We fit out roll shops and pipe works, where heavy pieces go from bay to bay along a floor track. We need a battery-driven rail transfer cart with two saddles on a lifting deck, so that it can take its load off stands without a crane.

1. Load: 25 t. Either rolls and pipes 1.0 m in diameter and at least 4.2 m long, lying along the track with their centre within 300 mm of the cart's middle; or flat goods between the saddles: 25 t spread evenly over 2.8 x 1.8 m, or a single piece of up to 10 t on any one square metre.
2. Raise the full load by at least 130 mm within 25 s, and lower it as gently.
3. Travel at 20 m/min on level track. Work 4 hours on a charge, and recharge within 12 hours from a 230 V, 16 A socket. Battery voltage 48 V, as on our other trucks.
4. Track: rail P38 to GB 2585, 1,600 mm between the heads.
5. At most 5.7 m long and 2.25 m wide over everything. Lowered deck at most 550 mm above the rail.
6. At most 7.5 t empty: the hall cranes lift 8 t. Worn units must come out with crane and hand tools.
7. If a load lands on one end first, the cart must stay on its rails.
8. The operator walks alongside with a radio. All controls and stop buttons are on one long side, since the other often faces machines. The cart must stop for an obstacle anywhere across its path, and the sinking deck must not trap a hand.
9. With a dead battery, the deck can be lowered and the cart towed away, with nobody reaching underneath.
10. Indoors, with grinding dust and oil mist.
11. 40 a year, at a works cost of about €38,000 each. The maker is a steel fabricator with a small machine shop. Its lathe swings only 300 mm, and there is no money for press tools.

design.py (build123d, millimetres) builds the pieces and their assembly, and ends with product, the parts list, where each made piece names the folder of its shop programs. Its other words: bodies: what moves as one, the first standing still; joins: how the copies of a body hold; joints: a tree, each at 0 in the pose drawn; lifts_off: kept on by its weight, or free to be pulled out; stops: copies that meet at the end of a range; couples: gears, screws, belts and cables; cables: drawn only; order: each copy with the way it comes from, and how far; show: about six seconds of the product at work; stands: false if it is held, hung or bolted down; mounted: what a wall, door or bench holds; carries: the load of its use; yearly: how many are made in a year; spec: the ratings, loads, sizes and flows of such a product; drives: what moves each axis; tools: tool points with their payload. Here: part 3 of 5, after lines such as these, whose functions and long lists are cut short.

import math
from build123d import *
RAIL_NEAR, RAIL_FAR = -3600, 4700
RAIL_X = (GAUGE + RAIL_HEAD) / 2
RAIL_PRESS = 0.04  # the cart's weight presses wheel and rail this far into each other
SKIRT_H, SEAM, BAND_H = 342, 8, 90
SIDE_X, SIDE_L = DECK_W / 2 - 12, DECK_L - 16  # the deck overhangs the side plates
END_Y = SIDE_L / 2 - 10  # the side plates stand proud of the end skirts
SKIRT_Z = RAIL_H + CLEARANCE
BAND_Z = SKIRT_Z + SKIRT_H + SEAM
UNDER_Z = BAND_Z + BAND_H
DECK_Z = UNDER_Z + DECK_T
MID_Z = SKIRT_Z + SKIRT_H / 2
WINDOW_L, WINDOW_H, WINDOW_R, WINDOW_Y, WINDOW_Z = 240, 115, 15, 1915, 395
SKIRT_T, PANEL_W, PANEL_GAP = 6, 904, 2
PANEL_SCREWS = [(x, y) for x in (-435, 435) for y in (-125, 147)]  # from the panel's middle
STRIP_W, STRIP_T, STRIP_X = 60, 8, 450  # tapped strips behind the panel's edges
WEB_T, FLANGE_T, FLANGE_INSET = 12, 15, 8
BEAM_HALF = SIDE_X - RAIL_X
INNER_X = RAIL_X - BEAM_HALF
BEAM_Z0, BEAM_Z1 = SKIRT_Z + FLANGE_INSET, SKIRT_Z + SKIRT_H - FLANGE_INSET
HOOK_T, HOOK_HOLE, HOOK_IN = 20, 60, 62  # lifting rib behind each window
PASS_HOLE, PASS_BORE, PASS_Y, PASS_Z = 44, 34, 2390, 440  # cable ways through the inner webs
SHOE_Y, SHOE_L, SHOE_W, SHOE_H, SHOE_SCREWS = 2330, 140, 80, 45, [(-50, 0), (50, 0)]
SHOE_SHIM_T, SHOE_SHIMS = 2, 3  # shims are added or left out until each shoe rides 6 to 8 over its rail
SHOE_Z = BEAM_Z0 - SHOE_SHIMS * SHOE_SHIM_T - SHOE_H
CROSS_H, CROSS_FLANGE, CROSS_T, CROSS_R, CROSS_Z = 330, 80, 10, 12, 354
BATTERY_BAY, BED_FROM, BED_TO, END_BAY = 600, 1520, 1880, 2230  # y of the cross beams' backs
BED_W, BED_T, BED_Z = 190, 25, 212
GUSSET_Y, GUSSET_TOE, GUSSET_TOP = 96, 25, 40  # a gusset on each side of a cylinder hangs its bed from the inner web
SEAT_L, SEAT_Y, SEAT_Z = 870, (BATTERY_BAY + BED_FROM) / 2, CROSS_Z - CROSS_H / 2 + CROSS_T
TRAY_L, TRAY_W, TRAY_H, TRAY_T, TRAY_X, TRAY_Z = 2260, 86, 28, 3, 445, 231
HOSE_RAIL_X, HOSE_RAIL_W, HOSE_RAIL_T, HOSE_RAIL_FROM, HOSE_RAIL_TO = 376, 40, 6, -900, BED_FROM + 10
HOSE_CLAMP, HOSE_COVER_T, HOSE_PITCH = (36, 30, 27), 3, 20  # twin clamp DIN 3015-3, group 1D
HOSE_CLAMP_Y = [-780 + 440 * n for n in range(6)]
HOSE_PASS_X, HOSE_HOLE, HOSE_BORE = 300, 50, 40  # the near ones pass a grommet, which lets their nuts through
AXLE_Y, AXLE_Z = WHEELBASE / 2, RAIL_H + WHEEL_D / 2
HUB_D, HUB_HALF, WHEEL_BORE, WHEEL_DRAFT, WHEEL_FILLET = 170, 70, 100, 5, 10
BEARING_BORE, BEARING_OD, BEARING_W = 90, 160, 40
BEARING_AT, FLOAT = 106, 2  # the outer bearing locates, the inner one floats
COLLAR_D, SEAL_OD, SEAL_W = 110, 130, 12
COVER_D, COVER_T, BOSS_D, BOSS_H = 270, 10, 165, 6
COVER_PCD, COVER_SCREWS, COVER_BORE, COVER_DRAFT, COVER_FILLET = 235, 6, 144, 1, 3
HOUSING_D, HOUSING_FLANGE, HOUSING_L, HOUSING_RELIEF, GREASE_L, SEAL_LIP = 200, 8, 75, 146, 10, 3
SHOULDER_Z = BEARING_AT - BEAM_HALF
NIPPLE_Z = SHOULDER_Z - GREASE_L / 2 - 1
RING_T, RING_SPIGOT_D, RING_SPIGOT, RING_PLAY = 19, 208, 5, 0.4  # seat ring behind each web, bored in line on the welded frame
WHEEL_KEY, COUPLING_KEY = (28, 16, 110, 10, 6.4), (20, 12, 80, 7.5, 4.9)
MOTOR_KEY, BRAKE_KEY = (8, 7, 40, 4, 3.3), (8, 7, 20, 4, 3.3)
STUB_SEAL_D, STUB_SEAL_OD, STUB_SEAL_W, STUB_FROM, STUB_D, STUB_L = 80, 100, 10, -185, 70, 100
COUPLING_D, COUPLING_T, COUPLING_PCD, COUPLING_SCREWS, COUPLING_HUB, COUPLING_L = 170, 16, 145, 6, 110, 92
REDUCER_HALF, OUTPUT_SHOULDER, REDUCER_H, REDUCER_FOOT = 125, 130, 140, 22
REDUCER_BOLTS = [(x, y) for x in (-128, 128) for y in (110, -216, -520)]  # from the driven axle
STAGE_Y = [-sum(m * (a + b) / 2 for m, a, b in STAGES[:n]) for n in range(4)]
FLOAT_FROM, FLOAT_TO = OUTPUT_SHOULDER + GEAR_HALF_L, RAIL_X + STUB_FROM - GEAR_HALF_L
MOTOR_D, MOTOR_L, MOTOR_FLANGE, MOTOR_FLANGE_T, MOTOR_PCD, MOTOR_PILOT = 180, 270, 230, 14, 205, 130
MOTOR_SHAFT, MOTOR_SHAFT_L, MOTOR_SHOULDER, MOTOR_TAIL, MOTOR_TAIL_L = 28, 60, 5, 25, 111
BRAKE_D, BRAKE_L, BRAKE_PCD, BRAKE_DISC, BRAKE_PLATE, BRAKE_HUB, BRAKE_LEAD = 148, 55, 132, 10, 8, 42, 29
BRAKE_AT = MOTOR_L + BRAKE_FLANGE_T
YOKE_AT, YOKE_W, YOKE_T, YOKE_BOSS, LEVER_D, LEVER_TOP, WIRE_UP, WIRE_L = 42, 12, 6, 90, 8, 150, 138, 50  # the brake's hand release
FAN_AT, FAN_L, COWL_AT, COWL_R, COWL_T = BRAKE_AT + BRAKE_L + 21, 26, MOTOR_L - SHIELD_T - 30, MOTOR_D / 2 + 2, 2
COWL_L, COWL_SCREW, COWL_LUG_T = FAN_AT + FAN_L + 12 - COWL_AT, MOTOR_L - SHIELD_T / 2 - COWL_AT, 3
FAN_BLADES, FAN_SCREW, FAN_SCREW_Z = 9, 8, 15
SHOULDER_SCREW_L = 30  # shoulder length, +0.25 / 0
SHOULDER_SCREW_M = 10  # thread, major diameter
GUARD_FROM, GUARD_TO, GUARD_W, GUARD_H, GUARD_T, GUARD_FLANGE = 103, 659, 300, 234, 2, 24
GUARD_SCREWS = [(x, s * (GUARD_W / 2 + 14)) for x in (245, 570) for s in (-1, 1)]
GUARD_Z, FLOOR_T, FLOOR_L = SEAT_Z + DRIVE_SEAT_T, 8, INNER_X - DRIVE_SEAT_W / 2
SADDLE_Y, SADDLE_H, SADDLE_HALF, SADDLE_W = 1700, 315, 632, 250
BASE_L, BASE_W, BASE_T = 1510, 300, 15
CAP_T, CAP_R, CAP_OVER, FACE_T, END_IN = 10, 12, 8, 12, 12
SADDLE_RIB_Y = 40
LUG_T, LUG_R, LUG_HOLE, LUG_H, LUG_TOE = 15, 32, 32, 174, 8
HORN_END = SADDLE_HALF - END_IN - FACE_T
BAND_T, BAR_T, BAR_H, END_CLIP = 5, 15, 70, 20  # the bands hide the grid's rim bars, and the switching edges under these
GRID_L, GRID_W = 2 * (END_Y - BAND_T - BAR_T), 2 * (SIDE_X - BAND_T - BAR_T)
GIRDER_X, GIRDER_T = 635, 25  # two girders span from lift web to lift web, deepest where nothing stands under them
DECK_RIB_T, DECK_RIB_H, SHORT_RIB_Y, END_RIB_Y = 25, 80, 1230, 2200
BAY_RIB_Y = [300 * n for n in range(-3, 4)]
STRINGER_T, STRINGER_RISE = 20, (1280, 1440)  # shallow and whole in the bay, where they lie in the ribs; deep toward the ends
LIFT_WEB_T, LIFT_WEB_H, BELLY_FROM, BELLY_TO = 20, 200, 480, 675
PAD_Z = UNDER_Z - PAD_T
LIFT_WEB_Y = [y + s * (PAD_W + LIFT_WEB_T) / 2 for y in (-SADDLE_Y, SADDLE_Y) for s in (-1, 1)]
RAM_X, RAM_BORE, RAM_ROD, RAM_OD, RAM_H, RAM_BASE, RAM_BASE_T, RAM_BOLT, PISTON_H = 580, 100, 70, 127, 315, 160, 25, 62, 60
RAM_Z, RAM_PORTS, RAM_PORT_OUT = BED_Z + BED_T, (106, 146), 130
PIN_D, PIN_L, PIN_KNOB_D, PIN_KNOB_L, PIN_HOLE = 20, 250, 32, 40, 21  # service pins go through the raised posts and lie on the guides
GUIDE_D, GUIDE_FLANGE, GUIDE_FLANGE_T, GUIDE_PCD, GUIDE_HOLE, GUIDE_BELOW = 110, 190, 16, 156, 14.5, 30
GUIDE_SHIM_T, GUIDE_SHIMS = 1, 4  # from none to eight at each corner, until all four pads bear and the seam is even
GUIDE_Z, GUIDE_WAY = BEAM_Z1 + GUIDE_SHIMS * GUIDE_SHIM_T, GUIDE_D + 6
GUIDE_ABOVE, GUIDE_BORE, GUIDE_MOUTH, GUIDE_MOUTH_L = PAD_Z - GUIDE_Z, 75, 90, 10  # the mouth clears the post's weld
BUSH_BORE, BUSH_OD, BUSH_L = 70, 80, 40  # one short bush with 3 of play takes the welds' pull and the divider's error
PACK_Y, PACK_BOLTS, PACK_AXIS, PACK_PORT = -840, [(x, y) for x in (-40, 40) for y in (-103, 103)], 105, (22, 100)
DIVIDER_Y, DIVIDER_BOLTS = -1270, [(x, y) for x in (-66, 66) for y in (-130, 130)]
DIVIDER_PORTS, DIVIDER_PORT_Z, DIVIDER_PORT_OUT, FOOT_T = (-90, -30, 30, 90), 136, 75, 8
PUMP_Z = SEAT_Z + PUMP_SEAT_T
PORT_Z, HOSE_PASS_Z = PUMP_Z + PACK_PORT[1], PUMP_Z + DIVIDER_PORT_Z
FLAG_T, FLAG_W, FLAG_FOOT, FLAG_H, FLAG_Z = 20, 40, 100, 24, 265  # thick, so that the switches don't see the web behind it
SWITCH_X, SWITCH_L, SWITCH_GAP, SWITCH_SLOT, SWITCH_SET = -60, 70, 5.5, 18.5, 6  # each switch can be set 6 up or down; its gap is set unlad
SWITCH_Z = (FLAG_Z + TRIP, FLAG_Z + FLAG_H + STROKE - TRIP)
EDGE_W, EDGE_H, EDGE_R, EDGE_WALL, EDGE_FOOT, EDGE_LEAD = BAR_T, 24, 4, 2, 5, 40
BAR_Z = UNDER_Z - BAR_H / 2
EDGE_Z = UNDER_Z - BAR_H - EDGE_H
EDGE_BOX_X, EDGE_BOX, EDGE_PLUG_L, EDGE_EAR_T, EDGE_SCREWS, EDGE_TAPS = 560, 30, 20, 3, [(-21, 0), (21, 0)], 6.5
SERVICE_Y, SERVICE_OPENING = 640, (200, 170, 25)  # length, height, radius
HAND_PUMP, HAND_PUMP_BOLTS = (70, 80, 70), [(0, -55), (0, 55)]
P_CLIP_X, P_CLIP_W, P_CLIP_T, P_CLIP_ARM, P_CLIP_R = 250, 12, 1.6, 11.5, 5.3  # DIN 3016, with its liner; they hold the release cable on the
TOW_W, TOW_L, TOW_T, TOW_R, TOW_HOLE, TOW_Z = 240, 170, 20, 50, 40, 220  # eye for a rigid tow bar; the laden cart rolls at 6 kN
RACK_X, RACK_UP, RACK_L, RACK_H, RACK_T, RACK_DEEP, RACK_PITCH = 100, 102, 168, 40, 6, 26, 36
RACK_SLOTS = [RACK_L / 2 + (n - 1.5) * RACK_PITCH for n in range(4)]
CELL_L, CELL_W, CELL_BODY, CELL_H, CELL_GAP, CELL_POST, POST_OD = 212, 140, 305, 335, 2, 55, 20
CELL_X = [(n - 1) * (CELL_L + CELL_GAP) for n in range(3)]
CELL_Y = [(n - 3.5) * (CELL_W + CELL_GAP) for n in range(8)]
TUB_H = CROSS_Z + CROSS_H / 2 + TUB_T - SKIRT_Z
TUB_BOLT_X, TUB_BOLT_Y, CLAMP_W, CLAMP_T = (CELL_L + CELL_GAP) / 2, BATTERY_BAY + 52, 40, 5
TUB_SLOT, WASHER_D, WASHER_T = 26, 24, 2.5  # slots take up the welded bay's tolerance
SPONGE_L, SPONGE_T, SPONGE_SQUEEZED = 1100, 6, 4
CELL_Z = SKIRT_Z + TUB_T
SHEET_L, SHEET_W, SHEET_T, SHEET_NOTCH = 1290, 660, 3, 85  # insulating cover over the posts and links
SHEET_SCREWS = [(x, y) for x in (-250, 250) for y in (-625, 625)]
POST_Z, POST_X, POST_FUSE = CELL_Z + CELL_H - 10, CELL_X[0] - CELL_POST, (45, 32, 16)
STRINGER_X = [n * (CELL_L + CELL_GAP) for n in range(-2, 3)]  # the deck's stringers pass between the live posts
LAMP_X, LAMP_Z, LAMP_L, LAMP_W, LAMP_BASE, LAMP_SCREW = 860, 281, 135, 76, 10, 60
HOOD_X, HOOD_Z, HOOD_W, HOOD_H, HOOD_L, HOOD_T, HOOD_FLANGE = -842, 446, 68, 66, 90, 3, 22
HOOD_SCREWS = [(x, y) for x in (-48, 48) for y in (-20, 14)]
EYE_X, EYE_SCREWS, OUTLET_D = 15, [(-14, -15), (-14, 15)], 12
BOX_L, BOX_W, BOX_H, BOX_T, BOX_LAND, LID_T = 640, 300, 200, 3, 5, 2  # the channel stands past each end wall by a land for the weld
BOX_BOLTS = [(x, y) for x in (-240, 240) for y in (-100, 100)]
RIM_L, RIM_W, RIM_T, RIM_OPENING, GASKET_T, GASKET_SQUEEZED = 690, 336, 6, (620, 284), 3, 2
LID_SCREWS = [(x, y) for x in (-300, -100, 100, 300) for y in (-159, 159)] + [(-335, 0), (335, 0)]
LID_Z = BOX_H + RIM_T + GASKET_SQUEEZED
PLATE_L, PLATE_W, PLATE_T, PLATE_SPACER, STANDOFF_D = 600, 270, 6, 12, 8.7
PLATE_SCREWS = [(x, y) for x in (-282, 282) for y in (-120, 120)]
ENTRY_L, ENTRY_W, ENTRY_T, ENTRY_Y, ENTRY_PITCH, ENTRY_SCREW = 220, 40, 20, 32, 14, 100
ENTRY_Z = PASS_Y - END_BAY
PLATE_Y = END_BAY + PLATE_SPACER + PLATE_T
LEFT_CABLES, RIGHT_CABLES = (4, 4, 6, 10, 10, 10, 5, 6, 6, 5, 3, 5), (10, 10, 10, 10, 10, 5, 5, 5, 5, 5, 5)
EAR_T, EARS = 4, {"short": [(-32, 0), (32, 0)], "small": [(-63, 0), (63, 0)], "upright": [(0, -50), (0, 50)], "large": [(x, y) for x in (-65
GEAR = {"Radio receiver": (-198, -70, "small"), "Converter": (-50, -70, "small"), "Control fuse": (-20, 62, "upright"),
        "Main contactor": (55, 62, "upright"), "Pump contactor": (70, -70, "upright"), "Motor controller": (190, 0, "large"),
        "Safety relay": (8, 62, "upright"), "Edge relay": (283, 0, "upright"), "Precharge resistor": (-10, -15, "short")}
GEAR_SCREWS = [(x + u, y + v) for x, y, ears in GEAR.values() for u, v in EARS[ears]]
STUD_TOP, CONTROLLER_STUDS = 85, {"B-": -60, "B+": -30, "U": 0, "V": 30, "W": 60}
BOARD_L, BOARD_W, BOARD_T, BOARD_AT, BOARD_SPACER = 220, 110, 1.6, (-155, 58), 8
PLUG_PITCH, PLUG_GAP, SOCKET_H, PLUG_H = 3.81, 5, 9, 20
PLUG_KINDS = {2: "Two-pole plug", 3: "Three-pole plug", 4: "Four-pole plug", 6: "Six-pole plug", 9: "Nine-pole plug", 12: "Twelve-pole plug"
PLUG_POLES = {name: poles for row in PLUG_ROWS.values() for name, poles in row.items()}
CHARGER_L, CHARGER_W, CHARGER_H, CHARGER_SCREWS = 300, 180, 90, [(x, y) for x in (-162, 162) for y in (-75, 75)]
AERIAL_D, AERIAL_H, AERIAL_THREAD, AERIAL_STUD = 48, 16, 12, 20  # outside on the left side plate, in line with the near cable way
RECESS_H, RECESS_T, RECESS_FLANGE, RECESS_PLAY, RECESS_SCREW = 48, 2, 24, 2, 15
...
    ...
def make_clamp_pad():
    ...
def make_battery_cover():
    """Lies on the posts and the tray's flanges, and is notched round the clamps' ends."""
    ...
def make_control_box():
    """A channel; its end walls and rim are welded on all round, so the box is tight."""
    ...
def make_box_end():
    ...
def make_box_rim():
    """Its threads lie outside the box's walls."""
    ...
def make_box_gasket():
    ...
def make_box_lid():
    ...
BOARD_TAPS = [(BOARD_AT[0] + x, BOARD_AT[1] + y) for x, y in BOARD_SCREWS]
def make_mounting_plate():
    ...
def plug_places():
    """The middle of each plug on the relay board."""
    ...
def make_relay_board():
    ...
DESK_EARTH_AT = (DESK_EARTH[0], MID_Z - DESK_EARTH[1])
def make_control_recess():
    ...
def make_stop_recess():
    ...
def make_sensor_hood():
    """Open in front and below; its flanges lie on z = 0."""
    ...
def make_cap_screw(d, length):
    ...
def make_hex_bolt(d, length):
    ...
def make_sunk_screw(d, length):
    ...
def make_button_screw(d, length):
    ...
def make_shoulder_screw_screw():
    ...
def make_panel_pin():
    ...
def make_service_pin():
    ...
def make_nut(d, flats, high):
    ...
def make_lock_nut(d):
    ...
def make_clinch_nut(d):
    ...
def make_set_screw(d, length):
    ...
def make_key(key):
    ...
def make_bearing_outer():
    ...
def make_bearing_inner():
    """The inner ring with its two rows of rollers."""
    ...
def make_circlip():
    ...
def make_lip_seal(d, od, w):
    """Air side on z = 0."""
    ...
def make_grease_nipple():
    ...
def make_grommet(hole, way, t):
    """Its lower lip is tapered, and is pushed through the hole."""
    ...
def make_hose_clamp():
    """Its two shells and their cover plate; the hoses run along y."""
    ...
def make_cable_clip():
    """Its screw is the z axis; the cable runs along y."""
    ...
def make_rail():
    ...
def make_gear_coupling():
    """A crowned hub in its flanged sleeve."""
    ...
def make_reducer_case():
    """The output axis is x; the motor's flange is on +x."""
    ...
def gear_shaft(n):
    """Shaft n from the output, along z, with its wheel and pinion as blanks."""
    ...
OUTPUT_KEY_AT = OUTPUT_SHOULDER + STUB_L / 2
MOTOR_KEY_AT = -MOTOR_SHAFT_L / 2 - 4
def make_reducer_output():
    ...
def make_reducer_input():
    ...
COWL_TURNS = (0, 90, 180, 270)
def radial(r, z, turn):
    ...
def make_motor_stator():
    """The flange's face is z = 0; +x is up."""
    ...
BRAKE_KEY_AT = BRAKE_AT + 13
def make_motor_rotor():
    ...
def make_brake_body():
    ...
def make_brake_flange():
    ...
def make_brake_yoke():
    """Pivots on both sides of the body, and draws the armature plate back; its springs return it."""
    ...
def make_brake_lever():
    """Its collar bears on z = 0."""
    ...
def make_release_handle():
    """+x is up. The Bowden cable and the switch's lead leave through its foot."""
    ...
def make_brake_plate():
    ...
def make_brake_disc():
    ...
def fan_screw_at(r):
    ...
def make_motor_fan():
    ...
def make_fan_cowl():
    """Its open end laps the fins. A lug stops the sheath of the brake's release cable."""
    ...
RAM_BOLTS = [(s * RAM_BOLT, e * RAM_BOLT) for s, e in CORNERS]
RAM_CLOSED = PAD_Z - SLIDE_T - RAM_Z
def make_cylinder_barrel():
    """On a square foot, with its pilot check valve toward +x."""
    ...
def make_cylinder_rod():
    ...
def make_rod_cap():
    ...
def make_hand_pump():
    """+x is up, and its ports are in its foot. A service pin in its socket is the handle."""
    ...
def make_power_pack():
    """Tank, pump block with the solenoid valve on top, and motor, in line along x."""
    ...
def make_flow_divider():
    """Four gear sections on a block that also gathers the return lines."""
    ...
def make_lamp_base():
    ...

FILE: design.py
def make_lamp_lens():
    with BuildPart() as part:
        with BuildSketch(Plane.XY.offset(LAMP_BASE)):
            SlotOverall(2 * LAMP_SCREW - 10, LAMP_W - 8, rotation=90)
        extrude(amount=22)
        fillet(part.edges().group_by(Axis.Z)[-1], 8)
        extrude(outline([(-24, 30), (24, 30), (0, 66, 9)], Plane.XZ), amount=36, both=True)  # prism over the flash
    return part.part


EYE_SIZE = (26, 52, 82)


def make_obstacle_sensor():
    """On its own bracket, about the hood's middle."""
    with BuildPart() as part:
        Box(52, EYE_SIZE[1], 3, align=UP)
        with Locations((EYE_X, 0)):
            Box(*EYE_SIZE, align=UP)
            Cylinder(OUTLET_D / 2 - 1, SKIRT_T + 4, align=DOWN)
        extrude(Plane.XY.offset(EYE_SIZE[2]) * circles(18, [(EYE_X, e * 12) for e in SIDES]), amount=-2, mode=Mode.SUBTRACT)
        extrude(circles(CLEAR[4], EYE_SCREWS), amount=3, mode=Mode.SUBTRACT)
    return part.part


def make_cell():
    with BuildPart() as part:
        Box(CELL_L, CELL_W, CELL_BODY, align=UP)
        extrude(circles(POST_OD, [(s * CELL_POST, 0) for s in SIDES]), amount=CELL_H)
        extrude(circles(32, [(-CELL_POST, 0), (0, 40)]), amount=CELL_BODY + 6)  # collar of the plus post; valve
    return part.part


def make_post_fuse():
    """Its terminal clamp grips the plus post; the cable leaves toward -x."""
    length, width, high = POST_FUSE
    with BuildPart() as part:
        with BuildSketch():
            Circle(width / 2)
            Rectangle(length, width, align=(Align.MAX, Align.CENTER))
            Circle(POST_OD / 2, mode=Mode.SUBTRACT)
        extrude(amount=high / 2, both=True)
    return part.part


def switching_edge(length):
    with BuildPart() as part:
        extrude(outline([(-EDGE_W / 2, 0, EDGE_R), (EDGE_W / 2, 0, EDGE_R), (EDGE_W / 2, EDGE_H), (-EDGE_W / 2, EDGE_H)], Plane.YZ), amount=length / 2, both=True)
        with BuildSketch(Plane.YZ):
            with Locations((0, EDGE_WALL)):
                RectangleRounded(EDGE_W - 2 * EDGE_WALL, EDGE_H - EDGE_WALL - EDGE_FOOT, EDGE_R - EDGE_WALL, align=(Align.CENTER, Align.MIN))
        extrude(amount=length / 2, both=True, mode=Mode.SUBTRACT)
    return part.part


def make_edge_box():
    """The edges' lead ends in it; the plug below is pulled before the deck is lifted off."""
    with BuildPart() as part:
        Box(2 * EDGE_SCREWS[-1][0] + 12, EDGE_BOX, EDGE_EAR_T, align=UP)
        Box(EDGE_BOX, EDGE_BOX, EDGE_BOX, align=UP)
        extrude(Plane.XZ * circles(15, [(0, EDGE_BOX / 2)]), amount=EDGE_BOX / 2 + EDGE_PLUG_L)
        extrude(circles(CLEAR[4], EDGE_SCREWS), amount=EDGE_EAR_T, mode=Mode.SUBTRACT)
    return part.part


def make_lift_switch():
    """The sensing face is z = 0."""
    with BuildPart() as part:
        Cylinder(9, SWITCH_L, align=UP)
        chamfer(part.edges().filter_by(GeomType.CIRCLE), 0.8)
    return part.part


def switchgear(ears, body, studs=(), fins=0):
    """A unit on a foot with screw ears, with studs on top."""
    holes = EARS[ears]
    with BuildPart() as part:
        Box(max(body[0], 2 * holes[-1][0] + 16), max(body[1], 2 * holes[-1][1] + 16), EAR_T, align=UP)
        Box(*body, align=UP)
        if studs:
            extrude(circles(14, studs), amount=STUD_TOP)
        if fins:
            with Locations((0, 0, body[2])):
                with GridLocations(0, body[1] / fins, 1, fins):
                    Box(body[0], body[1] / fins / 2, 12, mode=Mode.SUBTRACT)
        extrude(circles(CLEAR[5], holes), amount=EAR_T, mode=Mode.SUBTRACT)
    return part.part


SMALL_H, CONTACTOR_H, CONTROLLER_H, HOLDER_H, RELAY_H, RESISTOR_H = 36, 68, 62, 58, 95, 16


def make_radio_receiver():
    return switchgear("small", (108, 64, SMALL_H))


def make_converter():
    return switchgear("small", (108, 74, SMALL_H), fins=6)


def make_fuse():
    return switchgear("upright", (36, 82, 55), [(0, e * FUSE_STUD) for e in SIDES])


def make_control_fuse():
    return switchgear("upright", (18, 80, HOLDER_H))


def make_monitoring_relay():
    return switchgear("upright", (22.5, 84, RELAY_H))


def make_precharge_resistor():
    return switchgear("short", (50, 28, RESISTOR_H))


def make_aerial():
    with BuildPart() as part:
        Cylinder(AERIAL_D / 2, AERIAL_H, align=UP)
        fillet(part.edges().sort_by(Axis.Z)[-1], 6)
        Cylinder(AERIAL_THREAD / 2, AERIAL_STUD, align=DOWN)
    return part.part


def make_contactor():
    return switchgear("upright", (58, 76, CONTACTOR_H), [(-16, 0), (16, 0)])


def make_motor_controller():
    return switchgear("large", (146, 160, CONTROLLER_H), [(20, y) for y in CONTROLLER_STUDS.values()])


def make_plug(poles):
    """A screw-terminal plug in its keyed socket, which stands on z = 0."""
    with BuildPart() as part:
        Box(poles * PLUG_PITCH + 1.4, 7.2, SOCKET_H, align=UP)
        with Locations((0, 0, SOCKET_H)):
            Box(poles * PLUG_PITCH, 11, PLUG_H - SOCKET_H, align=UP)
        with Locations(Plane.XZ.offset(5.5) * Pos(0, (SOCKET_H + PLUG_H) / 2)):  # terminal screws
            with GridLocations(PLUG_PITCH, 0, poles, 1):
                Hole(1.4, 2)
    return part.part


CHARGER_GLANDS = (-45, -15, 15, 45)  # plus, minus, mains, drive interlock


def make_charger():
    with BuildPart() as part:
        Box(CHARGER_L + 44, CHARGER_W, EAR_T, align=UP)
        Box(CHARGER_L, CHARGER_W, CHARGER_H, align=UP)
        with Locations((0, 0, CHARGER_H)):
            with GridLocations(0, 18, 1, 9):
                Box(CHARGER_L, 10, 36, mode=Mode.SUBTRACT)
        extrude(Plane.YZ * circles(18, [(y, CHARGER_H / 2) for y in CHARGER_GLANDS]), amount=CHARGER_L / 2 + 20)
        extrude(circles(CLEAR[6], CHARGER_SCREWS), amount=EAR_T, mode=Mode.SUBTRACT)
    return part.part

def entry_y(n):
    return (n - (len(LEFT_CABLES) - 1) / 2) * ENTRY_PITCH


def make_cable_entry(cables):
    """A split frame whose rubber inserts grip each cable."""
    with BuildPart() as part:
        with BuildSketch():
            RectangleRounded(ENTRY_L, ENTRY_W, 6)
            for n, d in enumerate(cables):
                add(circles(d + 0.4, [(entry_y(n), 0)]), mode=Mode.SUBTRACT)
            add(circles(CLEAR[5], [(e * ENTRY_SCREW, 0) for e in SIDES]), mode=Mode.SUBTRACT)
        extrude(amount=ENTRY_T)
    return part.part


def make_desk_unit(name, front, handle=False):
    """A panel unit on a square flange; the panel's face is z = 0."""
    x, flange, body, deep = DESK[name]
    with BuildPart() as part:
        with BuildSketch():
            RectangleRounded(flange, flange, 5)
            add(circles(CLEAR[4], [(s * (flange / 2 - 7), s * (flange / 2 - 7)) for s in SIDES]), mode=Mode.SUBTRACT)
        extrude(amount=EAR_T)
        Cylinder(body / 2, deep, align=DOWN)
        Cylinder(body / 2 - 1, front, align=UP)
        if handle:
            Box(12, body, front + 20, align=UP)
    return part.part


def switch_body():
    """A 22 mm switch goes in from behind; the panel's face is z = 0."""
    with BuildPart(mode=Mode.PRIVATE) as part:
        with Locations((0, 0, -RECESS_T)):
            Box(29, 29, 16, align=DOWN)
            Box(20, 38, CONTACTS_DEEP - RECESS_T, align=DOWN)
            Cylinder(BARREL_D / 2, RECESS_T + BEZEL_H, align=UP)
    return part.part


def make_key_switch():
    with BuildPart() as part:
        add(switch_body())
        Cylinder(9, BEZEL_H + 5, align=UP)
        Box(2, 18, 40, align=UP)
    return part.part


def make_stop_button():
    with BuildPart() as part:
        add(switch_body())
        Cylinder(STEM_D / 2, STEM_L + MUSHROOM_Z, align=UP)
    return part.part


def make_stop_button_head():
    with BuildPart() as part:
        revolve(half_section([(0, STEM_L), (STEM_D / 2, STEM_L), (STEM_D / 2, 0), (20, 0), (20, 19, 9), (0, 19)]), axis=Axis.Z)
    return part.part


# ---------------------------------------------------------------- where each copy stands

X, Y, Z = Vector(1, 0, 0), Vector(0, 1, 0), Vector(0, 0, 1)


def place(origin, x_dir=X, z_dir=Z):
    return Plane(origin, x_dir, z_dir).location


def spots(bases, points, z):
    return [base * Pos(x, y, z) for base in bases for x, y in points]


def end_wall(e, y, z, x=0):
    """Upright, looking toward the near (-1) or far (1) end."""
    return place((x, y, z), -e * X, e * Y)


def along(x, z):
    """Upright along the cart, from x toward the right."""
    return place((x, 0, z), Y, X)


def on_web(y, z):
    """On the left inner web, inside the beam."""
    return place((-INNER_X - WEB_T, y, z), Z, -X)


def key_at(base, key, d, middle):
    return base * place((d / 2 - key[3], 0, middle), Z, X)


FLIP = Rot(180, 0, 0)
WHEELS = [place((s * RAIL_X, e * AXLE_Y, AXLE_Z), Z, s * X) for s, e in CORNERS]
IDLE, DRIVEN = WHEELS[0::2], WHEELS[1::2]
OUTER = [w * Pos(0, 0, BEAM_HALF) for w in WHEELS]
INNER = [w * FLIP * Pos(0, 0, BEAM_HALF) for w in WHEELS]
HOUSINGS = OUTER + INNER
BEARINGS = [h * Pos(0, 0, SHOULDER_Z) for h in OUTER] + [h * Pos(0, 0, SHOULDER_Z + FLOAT) for h in INNER]
ON_HOUSING = Pos(0, 0, HOUSING_FLANGE)
GEAR_SHAFTS = [place((0, AXLE_Y + y, AXLE_Z), Z, X) for y in STAGE_Y]
MOTOR = GEAR_SHAFTS[3] * Pos(0, 0, REDUCER_HALF)
BRAKE = MOTOR * Pos(0, 0, BRAKE_AT)
FLOATERS = [place((s * (FLOAT_FROM + FLOAT_TO) / 2, AXLE_Y, AXLE_Z), Z, s * X) for s in SIDES]
FLANGES = [place((s * x, AXLE_Y, AXLE_Z), Z, s * way * X) for s in SIDES for x, way in ((FLOAT_FROM, 1), (FLOAT_TO, -1))]
RAMS = [place((s * RAM_X, e * SADDLE_Y, RAM_Z), -s * X) for s, e in CORNERS]
GUIDES = [Pos(s * RAIL_X, e * SADDLE_Y, GUIDE_Z) for s, e in CORNERS]
SHOES = [Pos(s * RAIL_X, e * SHOE_Y, SHOE_Z) for s, e in CORNERS]
HOSE_CLAMPS = [Pos(s * HOSE_RAIL_X, y, TRAY_Z + HOSE_RAIL_T) for s in SIDES for y in HOSE_CLAMP_Y]
BATTERY_BEAMS = [end_wall(e, e * BATTERY_BAY, CROSS_Z) for e in SIDES]
DIVIDER_BEAM = end_wall(1, -BED_FROM, CROSS_Z)
P_CLIPS = [at * Rot(0, 0, 90) for at in spots(BATTERY_BEAMS[1:], P_CLIP_TAPS, CROSS_T)]
SADDLES = [Pos(0, e * SADDLE_Y, DECK_Z) for e in SIDES]
HORNS = [saddle * Rot(0, 0, turn) for saddle in SADDLES for turn in (0, 180)]
ENDS = [end_wall(e, e * END_Y, MID_Z) for e in SIDES]
BEHIND_END = Pos(0, 0, -SKIRT_T)
LAMPS = spots(ENDS, [(s * LAMP_X, LAMP_Z - MID_Z) for s in SIDES], 0)
HOODS = spots(ENDS, [(HOOD_X, HOOD_Z - MID_Z)], 0)
PACK, DIVIDER = (Pos(0, y, PUMP_Z) for y in (PACK_Y, DIVIDER_Y))
TUB_BOLTS = [(s * TUB_BOLT_X, e * TUB_BOLT_Y) for s, e in CORNERS]
BOX, CHARGER = (end_wall(e, e * END_BAY, CROSS_Z) for e in SIDES)
PLATE = end_wall(-1, -PLATE_Y, CROSS_Z)
ENTRIES = [BOX * place((s * BOX_L / 2, ENTRY_Y, ENTRY_Z), Y, s * X) for s in SIDES]
RECESS_X, STOP_X = (deep - RECESS_T - SIDE_X for deep in (RECESS_H, STOP_H))
RECESS_AT = [place((deep - RECESS_T - SIDE_X, x, MID_Z + y), Y, -X) for x, y, length, width, deep in RECESSES]
DESK_FACE, *STOP_FACES = (at * Pos(0, 0, RECESS_T) for at in RECESS_AT)
KEY_SWITCH = DESK_FACE * Pos(KEY_X, 0)
SWITCH_Y = FLAG_Y - FLAG_T - SWITCH_GAP
SWITCHES = [end_wall(-1, SWITCH_Y, z, SWITCH_X) for z in SWITCH_Z]
SWITCH_WEB = SWITCH_Y + BED_TO
BAND_MID = BAND_Z + BAND_H / 2
EDGE_BOX_AT = end_wall(1, -GRID_L / 2, BAR_Z, EDGE_BOX_X)
HAND_PUMP_ON, RELEASE_ON = (on_web(e * SERVICE_Y, PORT_Z) for e in SIDES)
RACK_Z, TUB_TOP = CROSS_Z + RACK_UP, Pos(0, 0, SKIRT_Z + TUB_H)
GUARDS = [place((0, AXLE_Y, GUARD_Z), s * X) for s in SIDES]
AERIAL = place((-SIDE_X, -PASS_Y, PASS_Z), Y, -X)
ON_WEB = {name: on_web(y, FUSE_Z) for name, y in FUSES.items()}

TRACK = {"Rail": [Pos(s * RAIL_X, RAIL_NEAR, RAIL_PRESS) for s in SIDES]}
WELDED_FRAME = {
    "Left side plate": [along(-SIDE_X, MID_Z)],
    "Right side plate": [along(SIDE_X - WEB_T, MID_Z)],
    "Inner web": [along(-INNER_X - WEB_T, MID_Z), along(INNER_X, MID_Z)],
    "Bottom flange": [place((s * RAIL_X, 0, BEAM_Z0), Y) for s in SIDES],
    "Top flange": [place((s * RAIL_X, 0, BEAM_Z1 - FLANGE_T), Y) for s in SIDES],
    "Beam rib": [end_wall(1, y - WEB_T / 2, MID_Z, s * RAIL_X) for s in SIDES for y in RIB_Y],
    "Lifting rib": [end_wall(-s, e * WINDOW_Y + s * HOOK_T / 2, MID_Z, s * RAIL_X) for s, e in CORNERS],
    "Seat ring": [h * Pos(0, 0, -WEB_T - RING_T) for h in HOUSINGS],
    "Battery beam": BATTERY_BEAMS,
    "Cross beam": [DIVIDER_BEAM, end_wall(-1, BED_FROM, CROSS_Z), end_wall(1, BED_TO, CROSS_Z)],
    "Switch beam": [end_wall(-1, -BED_TO, CROSS_Z)],
    "Box beam": [end_wall(1, -END_BAY, CROSS_Z)],
    "Charger beam": [end_wall(-1, END_BAY, CROSS_Z)],
    "Cylinder bed": [place((s * (INNER_X - BED_W / 2), e * SADDLE_Y, BED_Z), -s * X) for s, e in CORNERS],
    "Pin rack": [place((s * RACK_X - RACK_T / 2, END_BAY, RACK_Z), Y, X) for s in SIDES],
    "Tow eye": [Pos(0, END_BAY, TOW_Z)],
    "Bed gusset": [end_wall(s, e * SADDLE_Y + v * GUSSET_Y - s * WEB_T / 2, RAM_Z, s * INNER_X) for s, e in CORNERS for v in SIDES],
    "Guard floor": [g * Pos(FLOOR_X, 0, -FLOOR_T) for g in GUARDS],
    "Reducer seat": [Pos(0, SEAT_Y, SEAT_Z)],
    "Pump seat": [Pos(0, -SEAT_Y, SEAT_Z)],
    "Cable tray": [place((s * TRAY_X, e * TRAY_L / 2, TRAY_Z), Y) for e in SIDES for s in SIDES],
    "Hose rail": [place((s * HOSE_RAIL_X, HOSE_RAIL_Y, TRAY_Z), Y) for s in SIDES],
    "Lamp skirt": [end * BEHIND_END for end in ENDS],
    "Sensor skirt": [end * BEHIND_END for end in ENDS],
    "Panel strip": [end * Pos(s * (STRIP_X - STRIP_OFF), 0, -SKIRT_T - STRIP_T * (s > 0)) * Rot(0, 180 * (s < 0), 0) for end in ENDS for s in SIDES],
}
ON_FRAME = {
    "End panel": [end * BEHIND_END for end in ENDS],
    "Panel screw": spots(ENDS, PANEL_SCREWS, 0),
    "Panel pin": spots(ENDS, PANEL_PINS, -SKIRT_T),
    "Rail shoe": SHOES,
    "Shoe shim": [shoe * Pos(0, 0, SHOE_H + n * SHOE_SHIM_T) for n in range(SHOE_SHIMS) for shoe in SHOES],
    "Shoe screw": [at * FLIP for at in spots(SHOES, SHOE_SCREWS, 0)],
    "Bearing housing": HOUSINGS,
    "Housing seal": [h * Pos(0, 0, SEAL_LIP - HOUSING_L) for h in HOUSINGS],
    "Grease nipple": [h * radial(HOUSING_D / 2, NIPPLE_Z, 0) for h in HOUSINGS],
    "Bearing outer ring": BEARINGS,
    "Outer cover": [h * ON_HOUSING for h in OUTER],
    "Inner cover": [h * ON_HOUSING for h in INNER[0::2]],
    "Drive cover": [h * ON_HOUSING for h in INNER[1::2]],
    "Cover seal": [h * ON_HOUSING * Pos(0, 0, COVER_T + BOSS_H - SEAL_LIP) * FLIP for h in INNER[1::2]],
    "Cover screw": spots(HOUSINGS, on_circle(COVER_PCD, COVER_SCREWS), HOUSING_FLANGE + COVER_T),
    "Reducer case": [Pos(0, AXLE_Y, AXLE_Z)],
    "Reducer bolt": spots([Pos(0, AXLE_Y, AXLE_Z)], REDUCER_BOLTS, REDUCER_FOOT - REDUCER_H),
    "Motor stator": [MOTOR],
    "Motor screw": spots([MOTOR], on_circle(MOTOR_PCD, 4, 45), MOTOR_FLANGE_T),
    "Brake flange": [MOTOR * Pos(0, 0, MOTOR_L)],
    "Brake body": [BRAKE],
    "Brake plate": [BRAKE],
    "Brake yoke": [BRAKE],
    "Brake lever": [BRAKE * radial(YOKE_BOSS, YOKE_AT, 0)],
    "Brake screw": spots([BRAKE], on_circle(BRAKE_PCD, 3), BRAKE_L),
    "Fan cowl": [MOTOR * Pos(0, 0, COWL_AT)],
    "Cowl screw": [MOTOR * radial(COWL_R + COWL_T, COWL_AT + COWL_SCREW, a) for a in COWL_TURNS],
    "Shaft guard": GUARDS,
    "Guard screw": spots(GUARDS, GUARD_SCREWS, GUARD_T),
    "Cylinder barrel": RAMS,
    "Cylinder bolt": spots(RAMS, RAM_BOLTS, RAM_BASE_T),
    "Guide": GUIDES,
    "Guide shim": [g * Pos(0, 0, -n * GUIDE_SHIM_T) for n in range(GUIDE_SHIMS, 0, -1) for g in GUIDES],
    "Guide bush": [g * Pos(0, 0, BUSH_Z) for g in GUIDES],
    "Guide bolt": spots(GUIDES, on_circle(GUIDE_PCD, 4, 45), GUIDE_FLANGE_T),
    "Power pack": [PACK],
    "Flow divider": [DIVIDER],
    "Foot bolt": spots([PACK], PACK_BOLTS, FOOT_T) + spots([DIVIDER], DIVIDER_BOLTS, FOOT_T),
    "Hose clamp": HOSE_CLAMPS,
    "Hose clamp bolt": spots(HOSE_CLAMPS, [(0, 0)], HOSE_CLAMP[2] + HOSE_COVER_T),
    "Hose grommet": spots([DIVIDER_BEAM], HOSE_PASSES, 0),
    "Hand pump": [HAND_PUMP_ON],
    "Hand pump bolt": spots([HAND_PUMP_ON], HAND_PUMP_BOLTS, FOOT_T),
    "Release handle": [RELEASE_ON],
    "Release screw": spots([RELEASE_ON], EARS["upright"], EAR_T),
    "Cable clip": P_CLIPS,
    "Clip screw": spots(P_CLIPS, [(0, 0)], P_CLIP_T),
    "Service pin": [place((PIN_L / 2 - PIN_KNOB_L / 2, END_BAY + y, RACK_Z + RACK_H - RACK_DEEP + PIN_D / 2), Y, X) for y in RACK_SLOTS],
    "Lift switch": SWITCHES,
    "Switch nut": [s * at for s in SWITCHES for at in (Pos(0, 0, SWITCH_WEB + CROSS_T), Pos(0, 0, SWITCH_WEB) * FLIP)],
    "Battery tray": [place((0, 0, SKIRT_Z), Y)],
    "Cell": [Location((x, y, CELL_Z), (0, 0, 180 * (row % 2))) for row, y in enumerate(CELL_Y) for x in CELL_X],
    "Post fuse": [Pos(POST_X, CELL_Y[0], POST_Z)],
    "Cell clamp": [place((s * TUB_BOLT_X, 0, CELL_Z + CELL_BODY + SPONGE_SQUEEZED), Y) for s in SIDES],
    "Clamp pad": [place((s * TUB_BOLT_X, 0, CELL_Z + CELL_BODY + SPONGE_SQUEEZED - SPONGE_T), Y) for s in SIDES],
    "Battery cover": [TUB_TOP],
    "Battery cover screw": spots([TUB_TOP], SHEET_SCREWS, SHEET_T),
    "Tray washer": spots([TUB_TOP], TUB_BOLTS, CLAMP_T),
    "Tray bolt": spots([TUB_TOP], TUB_BOLTS, CLAMP_T + WASHER_T),
    "Tray nut": [at * FLIP for at in spots([Pos(0, 0, CROSS_Z)], TUB_BOLTS, CROSS_H / 2 - CROSS_T)],
    "Control box": [BOX],
    "Box end": [BOX * place((x, 0, 0), Y, X) for x in (-BOX_L / 2, BOX_L / 2 - BOX_T)],
    "Box rim": [BOX * Pos(0, 0, BOX_H)],
    "Box screw": spots([BOX], BOX_BOLTS, BOX_T),
    "Box nut": [at * FLIP for at in spots(ENTRIES, [(e * ENTRY_SCREW, 0) for e in SIDES], -BOX_T)],
    "Aerial": [AERIAL],
    "Aerial nut": [AERIAL * Pos(0, 0, -WEB_T) * FLIP],
    "Plate spacer": spots([BOX], PLATE_SCREWS, 0),
    "Mounting plate": [PLATE * Pos(0, 0, -PLATE_T)],
    "Plate screw": spots([PLATE], PLATE_SCREWS, 0),
    **{name: [PLATE * Pos(x, y)] for name, (x, y, ears) in GEAR.items()},
    "Gear screw": spots([PLATE], GEAR_SCREWS, EAR_T),
    "Board spacer": spots([PLATE], BOARD_TAPS, 0),
    "Relay board": [PLATE * Pos(*BOARD_AT, BOARD_SPACER)],
    **{kind: spots([PLATE * Pos(*BOARD_AT)], [at for name, at in plug_places().items() if PLUG_POLES[name] == poles], BOARD_SPACER + BOARD_T) for poles, kind in PLUG_KINDS.items()},
    "Board screw": spots([PLATE], BOARD_TAPS, BOARD_SPACER + BOARD_T),
    "Left cable entry": ENTRIES[:1],
    "Right cable entry": ENTRIES[1:],
    "Entry screw": spots(ENTRIES, [(e * ENTRY_SCREW, 0) for e in SIDES], ENTRY_T),
    "Box gasket": [BOX * Pos(0, 0, BOX_H + RIM_T)],
    "Box lid": [BOX * Pos(0, 0, LID_Z)],
    "Lid screw": spots([BOX], LID_SCREWS, LID_Z + LID_T),
    "Charger": [CHARGER],
    "Charger screw": spots([CHARGER], CHARGER_SCREWS, EAR_T),
    "Grommet": [place((s * (INNER_X + WEB_T), y, z), Y, -s * X) for s, ways in ((-1, PASSES), (1, PASSES[:2])) for y, z in ways],
    **{name: [ON_WEB[name]] for name in FUSES},
    "Fuse screw": spots([ON_WEB[name] for name in FUSES], EARS["upright"], EAR_T),
    "Earth screw": [on_web(*WEB_EARTH), DESK_FACE * Pos(*DESK_EARTH_AT)],
    "Earth nut": [RECESS_AT[0] * Pos(*DESK_EARTH_AT) * FLIP],
    "Control recess": RECESS_AT[:1],
    "Desk nut": [at * FLIP for at in spots(RECESS_AT[:1], DESK_SCREWS, 0)],
    "Stop recess": RECESS_AT[1:],
    "Recess screw": [p for at, r in zip(RECESS_AT, RECESSES) for p in spots([at], recess_screws(*r[2:4]), r[4])],
    **{name: [DESK_FACE * Pos(x, 0)] for name, (x, *sizes) in DESK.items()},
    "Desk screw": spots([DESK_FACE], DESK_SCREWS, EAR_T),
    "Key switch": [KEY_SWITCH],
    "Key switch nut": [KEY_SWITCH],
    "Stop button": STOP_FACES,
    "Stop button nut": STOP_FACES,
    "Stop button head": [at * Pos(0, 0, MUSHROOM_Z) for at in STOP_FACES],
    "Lamp base": LAMPS,
    "Lamp lens": LAMPS,
    "Lamp screw": spots(LAMPS, [(0, e * LAMP_SCREW) for e in SIDES], LAMP_BASE - 3),
    "Obstacle sensor": HOODS,
    "Sensor hood": HOODS,
    "Sensor screw": spots(HOODS, EYE_SCREWS, 3),
    "Hood screw": spots(HOODS, HOOD_SCREWS, HOOD_T),
}
DECK = {
    "Deck plate": [Pos(0, 0, UNDER_Z)],
    "Side band": [along(-SIDE_X, BAND_MID), along(SIDE_X - BAND_T, BAND_MID)],
    "End band": [end_wall(e, e * SIDE_BAR_L / 2, BAND_MID) for e in SIDES],
    "Side bar": [along(-END_BAND_L / 2, BAR_Z), along(GRID_W / 2, BAR_Z)],
    "End bar": [end_wall(e, e * GRID_L / 2, BAR_Z) for e in SIDES],
    "Girder": [along(s * GIRDER_X - GIRDER_T / 2, UNDER_Z) for s in SIDES],
    "Stringer": [along(x - STRINGER_T / 2, UNDER_Z) for x in STRINGER_X],
    "Deck rib": [end_wall(1, y - DECK_RIB_T / 2, UNDER_Z) for y in (*BAY_RIB_Y, -END_RIB_Y, END_RIB_Y)],
    "Short rib": [end_wall(1, e * SHORT_RIB_Y - DECK_RIB_T / 2, UNDER_Z) for e in SIDES],
    "Lift web": [end_wall(1, y - LIFT_WEB_T / 2, UNDER_Z) for y in LIFT_WEB_Y],
    "Deck pad": [place((0, e * SADDLE_Y, PAD_Z), s * X) for s, e in CORNERS],
    "Switch flag": [end_wall(-1, FLAG_Y, FLAG_Z)],
    "Guide post": [g * Pos(0, 0, GUIDE_ABOVE) for g in GUIDES],
    "Slide plate": [ram * Pos(0, 0, RAM_CLOSED) for ram in RAMS],
    "Cylinder rod": RAMS,
    "Rod cap": RAMS,
    "Side edge": [place((s * (GRID_W + EDGE_W) / 2, 0, EDGE_Z), Y) for s in SIDES],
    "End edge": [Pos(0, e * (GRID_L + EDGE_W) / 2, EDGE_Z) for e in SIDES],
    "Edge box": [EDGE_BOX_AT],
    "Edge screw": spots([EDGE_BOX_AT], EDGE_SCREWS, EDGE_EAR_T),
    "Saddle base": SADDLES,
    "Saddle rib": [h * end_wall(-1, s * SADDLE_RIB_Y + CAP_T / 2, 0) for h in HORNS for s in SIDES],
    "Saddle end": [h * along(HORN_END, BASE_T) for h in HORNS],
    "Saddle strip": SADDLES,
    "Saddle face": [h * end_wall(-1, FACE_T - SADDLE_W / 2, 0) for h in HORNS],
    "Saddle lug": [h * end_wall(-1, LUG_T / 2, BASE_T, HORN_END + FACE_T) for h in HORNS],
    "Saddle screw": spots([Pos(0, 0, DECK_Z)], DECK_SCREWS, BASE_T),
}
ON_WHEELS = {  # each list in the order of the corners
    "Wheel": WHEELS,
    "Wheel key": [key_at(w, WHEEL_KEY, WHEEL_BORE, 0) for w in WHEELS],
    "Wheel spacer": [w * FLIP * Pos(0, 0, HUB_HALF) for w in WHEELS],
    "Bearing inner ring": BEARINGS,
    "Circlip": [b * Pos(0, 0, BEARING_W) for b in BEARINGS],
}
DRIVE_LINE = {
    "Driven shaft": DRIVEN,
    "Reducer output": GEAR_SHAFTS[:1],
    "Gear coupling": [f * FLIP for f in FLANGES],
    "Drive shaft": FLOATERS,
    "Coupling flange": FLANGES,
    "Coupling screw": spots(FLANGES, FITTED_HOLES, COUPLING_T - SHOULDER_SCREW_L),
    "Coupling bolt": spots(FLANGES, CLAMP_HOLES, COUPLING_T),
    "Stub key": [key_at(w, COUPLING_KEY, STUB_D, STUB_KEY_AT) for w in DRIVEN],
    "Output key": [key_at(GEAR_SHAFTS[0], COUPLING_KEY, STUB_D, s * OUTPUT_KEY_AT) for s in SIDES],
    "Drive shaft key": [key_at(f, COUPLING_KEY, STUB_D, s * DRIVE_KEY_AT) for f in FLOATERS for s in SIDES],
}
ROTOR = {
    "Motor rotor": [MOTOR],
    "Reducer input": GEAR_SHAFTS[3:],
    "Motor key": [key_at(MOTOR, MOTOR_KEY, MOTOR_SHAFT, MOTOR_KEY_AT)],
    "Brake key": [key_at(MOTOR, BRAKE_KEY, MOTOR_TAIL, BRAKE_KEY_AT)],
    "Brake disc": [BRAKE],
    "Motor fan": [MOTOR * Pos(0, 0, FAN_AT)],
    "Fan screw": [MOTOR * Pos(0, 0, FAN_AT) * fan_screw_at(MOTOR_TAIL / 2 + FAN_SCREW)],
}
PLACES = {**TRACK, **WELDED_FRAME, **ON_FRAME, **DECK, **ON_WHEELS, **DRIVE_LINE, **ROTOR,
          "Idle shaft": IDLE, "Reducer third shaft": GEAR_SHAFTS[1:2], "Reducer second shaft": GEAR_SHAFTS[2:3]}

# Screws: standard, thread, length. Those in tapped holes go in with medium thread locker.
SCREWS = {
    "Panel screw": ("ISO10642", 6, 12), "Cover screw": ("ISO10642", 12, 50), "Shoe screw": ("ISO10642", 12, 65),
    "Saddle screw": ("ISO4762", 16, 45), "Motor screw": ("ISO4762", 10, 30), "Coupling bolt": ("ISO4762", SHOULDER_SCREW_M, 45),
    "Brake screw": ("ISO4762", 6, 80), "Plate screw": ("ISO4762", 6, 16), "Charger screw": ("ISO4762", 6, 12),
    "Reducer bolt": ("ISO4017", 16, 40), "Cylinder bolt": ("ISO4017", 12, 45), "Guide bolt": ("ISO4017", 12, 35),
    "Tray bolt": ("ISO4017", 12, 45), "Foot bolt": ("ISO4017", 8, 16), "Hand pump bolt": ("ISO4017", 8, 16), "Hose clamp bolt": ("ISO4017", 6, 35),
    "Cowl screw": ("ISO7380", 5, 10), "Gear screw": ("ISO7380", 5, 10), "Entry screw": ("ISO7380", 5, 25), "Lid screw": ("ISO7380", 5, 10),
    "Box screw": ("ISO7380", 8, 12), "Release screw": ("ISO7380", 5, 12), "Edge screw": ("ISO7380", 4, 8), "Battery cover screw": ("ISO7380", 5, 8),
    "Recess screw": ("ISO7380", 5, 12), "Desk screw": ("ISO7380", 4, 8), "Lamp screw": ("ISO7380", 4, 12), "Sensor screw": ("ISO7380", 4, 8),
    "Hood screw": ("ISO7380", 4, 8), "Board screw": ("ISO7380", 3, 16), "Guard screw": ("ISO7380", 6, 10), "Fuse screw": ("ISO7380", 5, 12),
    "Earth screw": ("ISO7380", 5, 10), "Clip screw": ("ISO7380", 5, 10), "Fan screw": ("ISO4026", 6, FAN_SCREW),
}


def make_screw(name):
    standard, d, length = SCREWS[name]
    return {"ISO10642": make_sunk_screw, "ISO4762": make_cap_screw, "ISO4017": make_hex_bolt, "ISO7380": make_button_screw, "ISO4026": make_set_screw}[standard](d, length)


def copies(name, piece):
    return [at * piece for at in PLACES[name]]


if __name__ == "__main__":
    assembly = Compound(children=[
        *copies("Rail", make_rail()),  # Rail
        *copies("Left side plate", make_left_side_plate()),  # Left side plate
        *copies("Right side plate", make_right_side_plate()),  # Right side plate
        *copies("Inner web", make_inner_web()),  # Inner web
        *copies("Bottom flange", make_bottom_flange()),  # Bottom flange
        *copies("Top flange", make_top_flange()),  # Top flange
        *copies("Beam rib", make_beam_rib()),  # Beam rib
        *copies("Lifting rib", make_lifting_rib()),  # Lifting rib
        *copies("Seat ring", make_seat_ring()),  # Seat ring
        *copies("Battery beam", make_battery_beam()),  # Battery beam
        *copies("Cross beam", make_cross_beam()),  # Cross beam
        *copies("Switch beam", make_switch_beam()),  # Switch beam
        *copies("Box beam", make_box_beam()),  # Box beam
        *copies("Charger beam", make_charger_beam()),  # Charger beam
        *copies("Cylinder bed", make_cylinder_bed()),  # Cylinder bed
        *copies("Pin rack", make_pin_rack()),  # Pin rack
        *copies("Tow eye", make_tow_eye()),  # Tow eye
        *copies("Bed gusset", make_bed_gusset()),  # Bed gusset
        *copies("Guard floor", make_guard_floor()),  # Guard floor
        *copies("Reducer seat", make_reducer_seat()),  # Reducer seat
        *copies("Pump seat", make_pump_seat()),  # Pump seat
        *copies("Cable tray", make_cable_tray()),  # Cable tray
        *copies("Hose rail", make_hose_rail()),  # Hose rail
        *copies("Lamp skirt", make_lamp_skirt()),  # Lamp skirt
        *copies("Sensor skirt", make_sensor_skirt()),  # Sensor skirt
        *copies("Panel strip", make_panel_strip()),  # Panel strip
        *copies("End panel", make_end_panel()),  # End panel
        *copies("Panel screw", make_screw("Panel screw")),  # Panel screw
        *copies("Panel pin", make_panel_pin()),  # Panel pin
        *copies("Rail shoe", make_rail_shoe()),  # Rail shoe
        *copies("Shoe shim", make_shoe_shim()),  # Shoe shim
        *copies("Shoe screw", make_screw("Shoe screw")),  # Shoe screw
        *copies("Bearing housing", make_bearing_housing()),  # Bearing housing
        *copies("Housing seal", make_lip_seal(COLLAR_D, SEAL_OD, SEAL_W)),  # Housing seal
        *copies("Grease nipple", make_grease_nipple()),  # Grease nipple
        *copies("Bearing outer ring", make_bearing_outer()),  # Bearing outer ring
        *copies("Outer cover", make_outer_cover()),  # Outer cover
        *copies("Inner cover", make_inner_cover()),  # Inner cover
        *copies("Drive cover", make_drive_cover()),  # Drive cover
        *copies("Cover seal", make_lip_seal(STUB_SEAL_D, STUB_SEAL_OD, STUB_SEAL_W)),  # Cover seal
        *copies("Cover screw", make_screw("Cover screw")),  # Cover screw
        *copies("Reducer case", make_reducer_case()),  # Reducer case
        *copies("Reducer bolt", make_screw("Reducer bolt")),  # Reducer bolt
        *copies("Motor stator", make_motor_stator()),  # Motor stator
        *copies("Motor screw", make_screw("Motor screw")),  # Motor screw
        *copies("Brake flange", make_brake_flange()),  # Brake flange
        *copies("Brake body", make_brake_body()),  # Brake body
        *copies("Brake plate", make_brake_plate()),  # Brake plate
        *copies("Brake yoke", make_brake_yoke()),  # Brake yoke
        *copies("Brake lever", make_brake_lever()),  # Brake lever
        *copies("Brake screw", make_screw("Brake screw")),  # Brake screw
        *copies("Fan cowl", make_fan_cowl()),  # Fan cowl
        *copies("Cowl screw", make_screw("Cowl screw")),  # Cowl screw
        *copies("Shaft guard", make_shaft_guard()),  # Shaft guard
        *copies("Guard screw", make_screw("Guard screw")),  # Guard screw
        *copies("Cylinder barrel", make_cylinder_barrel()),  # Cylinder barrel
        *copies("Cylinder bolt", make_screw("Cylinder bolt")),  # Cylinder bolt
        *copies("Guide", make_guide()),  # Guide
        *copies("Guide shim", make_guide_shim()),  # Guide shim
        *copies("Guide bush", sleeve(BUSH_OD, BUSH_BORE, BUSH_L, 1)),  # Guide bush
        *copies("Guide bolt", make_screw("Guide bolt")),  # Guide bolt
        *copies("Power pack", make_power_pack()),  # Power pack
        *copies("Flow divider", make_flow_divider()),  # Flow divider
        *copies("Foot bolt", make_screw("Foot bolt")),  # Foot bolt
        *copies("Hose clamp", make_hose_clamp()),  # Hose clamp
        *copies("Hose clamp bolt", make_screw("Hose clamp bolt")),  # Hose clamp bolt
        *copies("Hose grommet", make_grommet(HOSE_HOLE, HOSE_BORE, CROSS_T)),  # Hose grommet
        *copies("Hand pump", make_hand_pump()),  # Hand pump
        *copies("Hand pump bolt", make_screw("Hand pump bolt")),  # Hand pump bolt
        *copies("Release handle", make_release_handle()),  # Release handle
        *copies("Release screw", make_screw("Release screw")),  # Release screw
        *copies("Cable clip", make_cable_clip()),  # Cable clip
        *copies("Clip screw", make_screw("Clip screw")),  # Clip screw
        *copies("Service pin", make_service_pin()),  # Service pin
        *copies("Lift switch", make_lift_switch()),  # Lift switch
        *copies("Switch nut", make_nut(18, 24, 4)),  # Switch nut
        *copies("Battery tray", make_battery_tray()),  # Battery tray
        *copies("Cell", make_cell()),  # Cell
        *copies("Post fuse", make_post_fuse()),  # Post fuse
        *copies("Cell clamp", make_cell_clamp()),  # Cell clamp
        *copies("Clamp pad", make_clamp_pad()),  # Clamp pad
        *copies("Battery cover", make_battery_cover()),  # Battery cover
        *copies("Battery cover screw", make_screw("Battery cover screw")),  # Battery cover screw
        *copies("Tray washer", sleeve(WASHER_D, 13, WASHER_T)),  # Tray washer
        *copies("Tray bolt", make_screw("Tray bolt")),  # Tray bolt
        *copies("Tray nut", make_lock_nut(12)),  # Tray nut
        *copies("Control box", make_control_box()),  # Control box
        *copies("Box end", make_box_end()),  # Box end
        *copies("Box rim", make_box_rim()),  # Box rim
        *copies("Box screw", make_screw("Box screw")),  # Box screw
        *copies("Box nut", make_clinch_nut(5)),  # Box nut
        *copies("Aerial", make_aerial()),  # Aerial
        *copies("Aerial nut", make_nut(AERIAL_THREAD, 17, 4)),  # Aerial nut
        *copies("Plate spacer", sleeve(STANDOFF_D, 6, PLATE_SPACER)),  # Plate spacer
        *copies("Mounting plate", make_mounting_plate()),  # Mounting plate
        *copies("Plate screw", make_screw("Plate screw")),  # Plate screw
        *copies("Radio receiver", make_radio_receiver()),  # Radio receiver
        *copies("Converter", make_converter()),  # Converter
        *copies("Control fuse", make_control_fuse()),  # Control fuse
        *copies("Main contactor", make_contactor()),  # Main contactor
        *copies("Pump contactor", make_contactor()),  # Pump contactor
        *copies("Motor controller", make_motor_controller()),  # Motor controller
        *copies("Safety relay", make_monitoring_relay()),  # Safety relay
        *copies("Edge relay", make_monitoring_relay()),  # Edge relay
        *copies("Precharge resistor", make_precharge_resistor()),  # Precharge resistor
        *copies("Gear screw", make_screw("Gear screw")),  # Gear screw
        *copies("Board spacer", sleeve(6, 3.2, BOARD_SPACER)),  # Board spacer
        *copies("Relay board", make_relay_board()),  # Relay board
        *copies("Two-pole plug", make_plug(2)),  # Two-pole plug
        *copies("Three-pole plug", make_plug(3)),  # Three-pole plug
        *copies("Four-pole plug", make_plug(4)),  # Four-pole plug
        *copies("Six-pole plug", make_plug(6)),  # Six-pole plug
        *copies("Nine-pole plug", make_plug(9)),  # Nine-pole plug
        *copies("Twelve-pole plug", make_plug(12)),  # Twelve-pole plug
        *copies("Thirteen-pole plug", make_plug(13)),  # Thirteen-pole plug
        *copies("Board screw", make_screw("Board screw")),  # Board screw
        *copies("Left cable entry", make_cable_entry(LEFT_CABLES)),  # Left cable entry
        *copies("Right cable entry", make_cable_entry(RIGHT_CABLES)),  # Right cable entry
        *copies("Entry screw", make_screw("Entry screw")),  # Entry screw
        *copies("Box gasket", make_box_gasket()),  # Box gasket
        *copies("Box lid", make_box_lid()),  # Box lid
        *copies("Lid screw", make_screw("Lid screw")),  # Lid screw
        *copies("Charger", make_charger()),  # Charger
        *copies("Charger screw", make_screw("Charger screw")),  # Charger screw
        *copies("Grommet", make_grommet(PASS_HOLE, PASS_BORE, WEB_T)),  # Grommet
        *copies("Main fuse", make_fuse()),  # Main fuse
        *copies("Charge fuse", make_fuse()),  # Charge fuse
        *copies("Fuse screw", make_screw("Fuse screw")),  # Fuse screw
        *copies("Earth screw", make_screw("Earth screw")),  # Earth screw
        *copies("Earth nut", make_lock_nut(5)),  # Earth nut
        *copies("Control recess", make_control_recess()),  # Control recess
        *copies("Desk nut", make_clinch_nut(4)),  # Desk nut
        *copies("Stop recess", make_stop_recess()),  # Stop recess
        *copies("Recess screw", make_screw("Recess screw")),  # Recess screw
        *copies("Isolator", make_desk_unit("Isolator", 18, handle=True)),  # Isolator
        *copies("Battery gauge", make_desk_unit("Battery gauge", 8)),  # Battery gauge
        *copies("Pendant socket", make_desk_unit("Pendant socket", 18)),  # Pendant socket
        *copies("Charging inlet", make_desk_unit("Charging inlet", 36)),  # Charging inlet
        *copies("Desk screw", make_screw("Desk screw")),  # Desk screw
        *copies("Key switch", make_key_switch()),  # Key switch
        *copies("Key switch nut", sleeve(BEZEL_D, BARREL_D, BEZEL_H, 0.5)),  # Key switch nut
        *copies("Stop button", make_stop_button()),  # Stop button
        *copies("Stop button nut", sleeve(BEZEL_D, BARREL_D, BEZEL_H, 0.5)),  # Stop button nut
        *copies("Stop button head", make_stop_button_head()),  # Stop button head
        *copies("Lamp base", make_lamp_base()),  # Lamp base
        *copies("Lamp lens", make_lamp_lens()),  # Lamp lens
        *copies("Lamp screw", make_screw("Lamp screw")),  # Lamp screw
        *copies("Obstacle sensor", make_obstacle_sensor()),  # Obstacle sensor
        *copies("Sensor hood", make_sensor_hood()),  # Sensor hood
        *copies("Sensor screw", make_screw("Sensor screw")),  # Sensor screw
        *copies("Hood screw", make_screw("Hood screw")),  # Hood screw
        *copies("Deck plate", make_deck_plate()),  # Deck plate
        *copies("Side band", make_side_band()),  # Side band
        *copies("End band", make_end_band()),  # End band
        *copies("Side bar", make_side_bar()),  # Side bar
        *copies("End bar", make_end_bar()),  # End bar
        *copies("Girder", make_girder()),  # Girder
        *copies("Stringer", make_stringer()),  # Stringer
        *copies("Deck rib", make_deck_rib()),  # Deck rib
        *copies("Short rib", make_short_rib()),  # Short rib
        *copies("Lift web", make_lift_web()),  # Lift web
        *copies("Deck pad", make_deck_pad()),  # Deck pad
        *copies("Switch flag", make_switch_flag()),  # Switch flag
        *copies("Guide post", make_guide_post()),  # Guide post
        *copies("Slide plate", make_slide_plate()),  # Slide plate
        *copies("Cylinder rod", make_cylinder_rod()),  # Cylinder rod
        *copies("Rod cap", make_rod_cap()),  # Rod cap
        *copies("Side edge", switching_edge(SIDE_BAR_L)),  # Side edge
        *copies("End edge", switching_edge(GRID_W)),  # End edge
        *copies("Edge box", make_edge_box()),  # Edge box
        *copies("Edge screw", make_screw("Edge screw")),  # Edge screw
        *copies("Saddle base", make_saddle_base()),  # Saddle base
        *copies("Saddle rib", make_saddle_rib()),  # Saddle rib
        *copies("Saddle end", make_saddle_end()),  # Saddle end
        *copies("Saddle strip", make_saddle_strip()),  # Saddle strip
        *copies("Saddle face", make_saddle_face()),  # Saddle face
        *copies("Saddle lug", make_saddle_lug()),  # Saddle lug
        *copies("Saddle screw", make_screw("Saddle screw")),  # Saddle screw
        *copies("Wheel", make_wheel()),  # Wheel
        *copies("Wheel key", make_key(WHEEL_KEY)),  # Wheel key
        *copies("Wheel spacer", make_wheel_spacer()),  # Wheel spacer
        *copies("Bearing inner ring", make_bearing_inner()),  # Bearing inner ring
        *copies("Circlip", make_circlip()),  # Circlip
        *copies("Driven shaft", make_driven_shaft()),  # Driven shaft
        *copies("Reducer output", make_reducer_output()),  # Reducer output
        *copies("Gear coupling", make_gear_coupling()),  # Gear coupling
        *copies("Drive shaft", make_drive_shaft()),  # Drive shaft
        *copies("Coupling flange", make_coupling_flange()),  # Coupling flange
        *copies("Coupling screw", make_shoulder_screw_screw()),  # Coupling screw
        *copies("Coupling bolt", make_screw("Coupling bolt")),  # Coupling bolt
        *copies("Stub key", make_key(COUPLING_KEY)),  # Stub key
        *copies("Output key", make_key(COUPLING_KEY)),  # Output key
        *copies("Drive shaft key", make_key(COUPLING_KEY)),  # Drive shaft key
        *copies("Motor rotor", make_motor_rotor()),  # Motor rotor
        *copies("Reducer input", make_reducer_input()),  # Reducer input
        *copies("Motor key", make_key(MOTOR_KEY)),  # Motor key
        *copies("Brake key", make_key(BRAKE_KEY)),  # Brake key
        *copies("Brake disc", make_brake_disc()),  # Brake disc
        *copies("Motor fan", make_motor_fan()),  # Motor fan
        *copies("Fan screw", make_screw("Fan screw")),  # Fan screw
        *copies("Idle shaft", make_idle_shaft()),  # Idle shaft
        *copies("Reducer third shaft", gear_shaft(1)),  # Reducer third shaft
        *copies("Reducer second shaft", gear_shaft(2)),  # Reducer second shaft
    ])
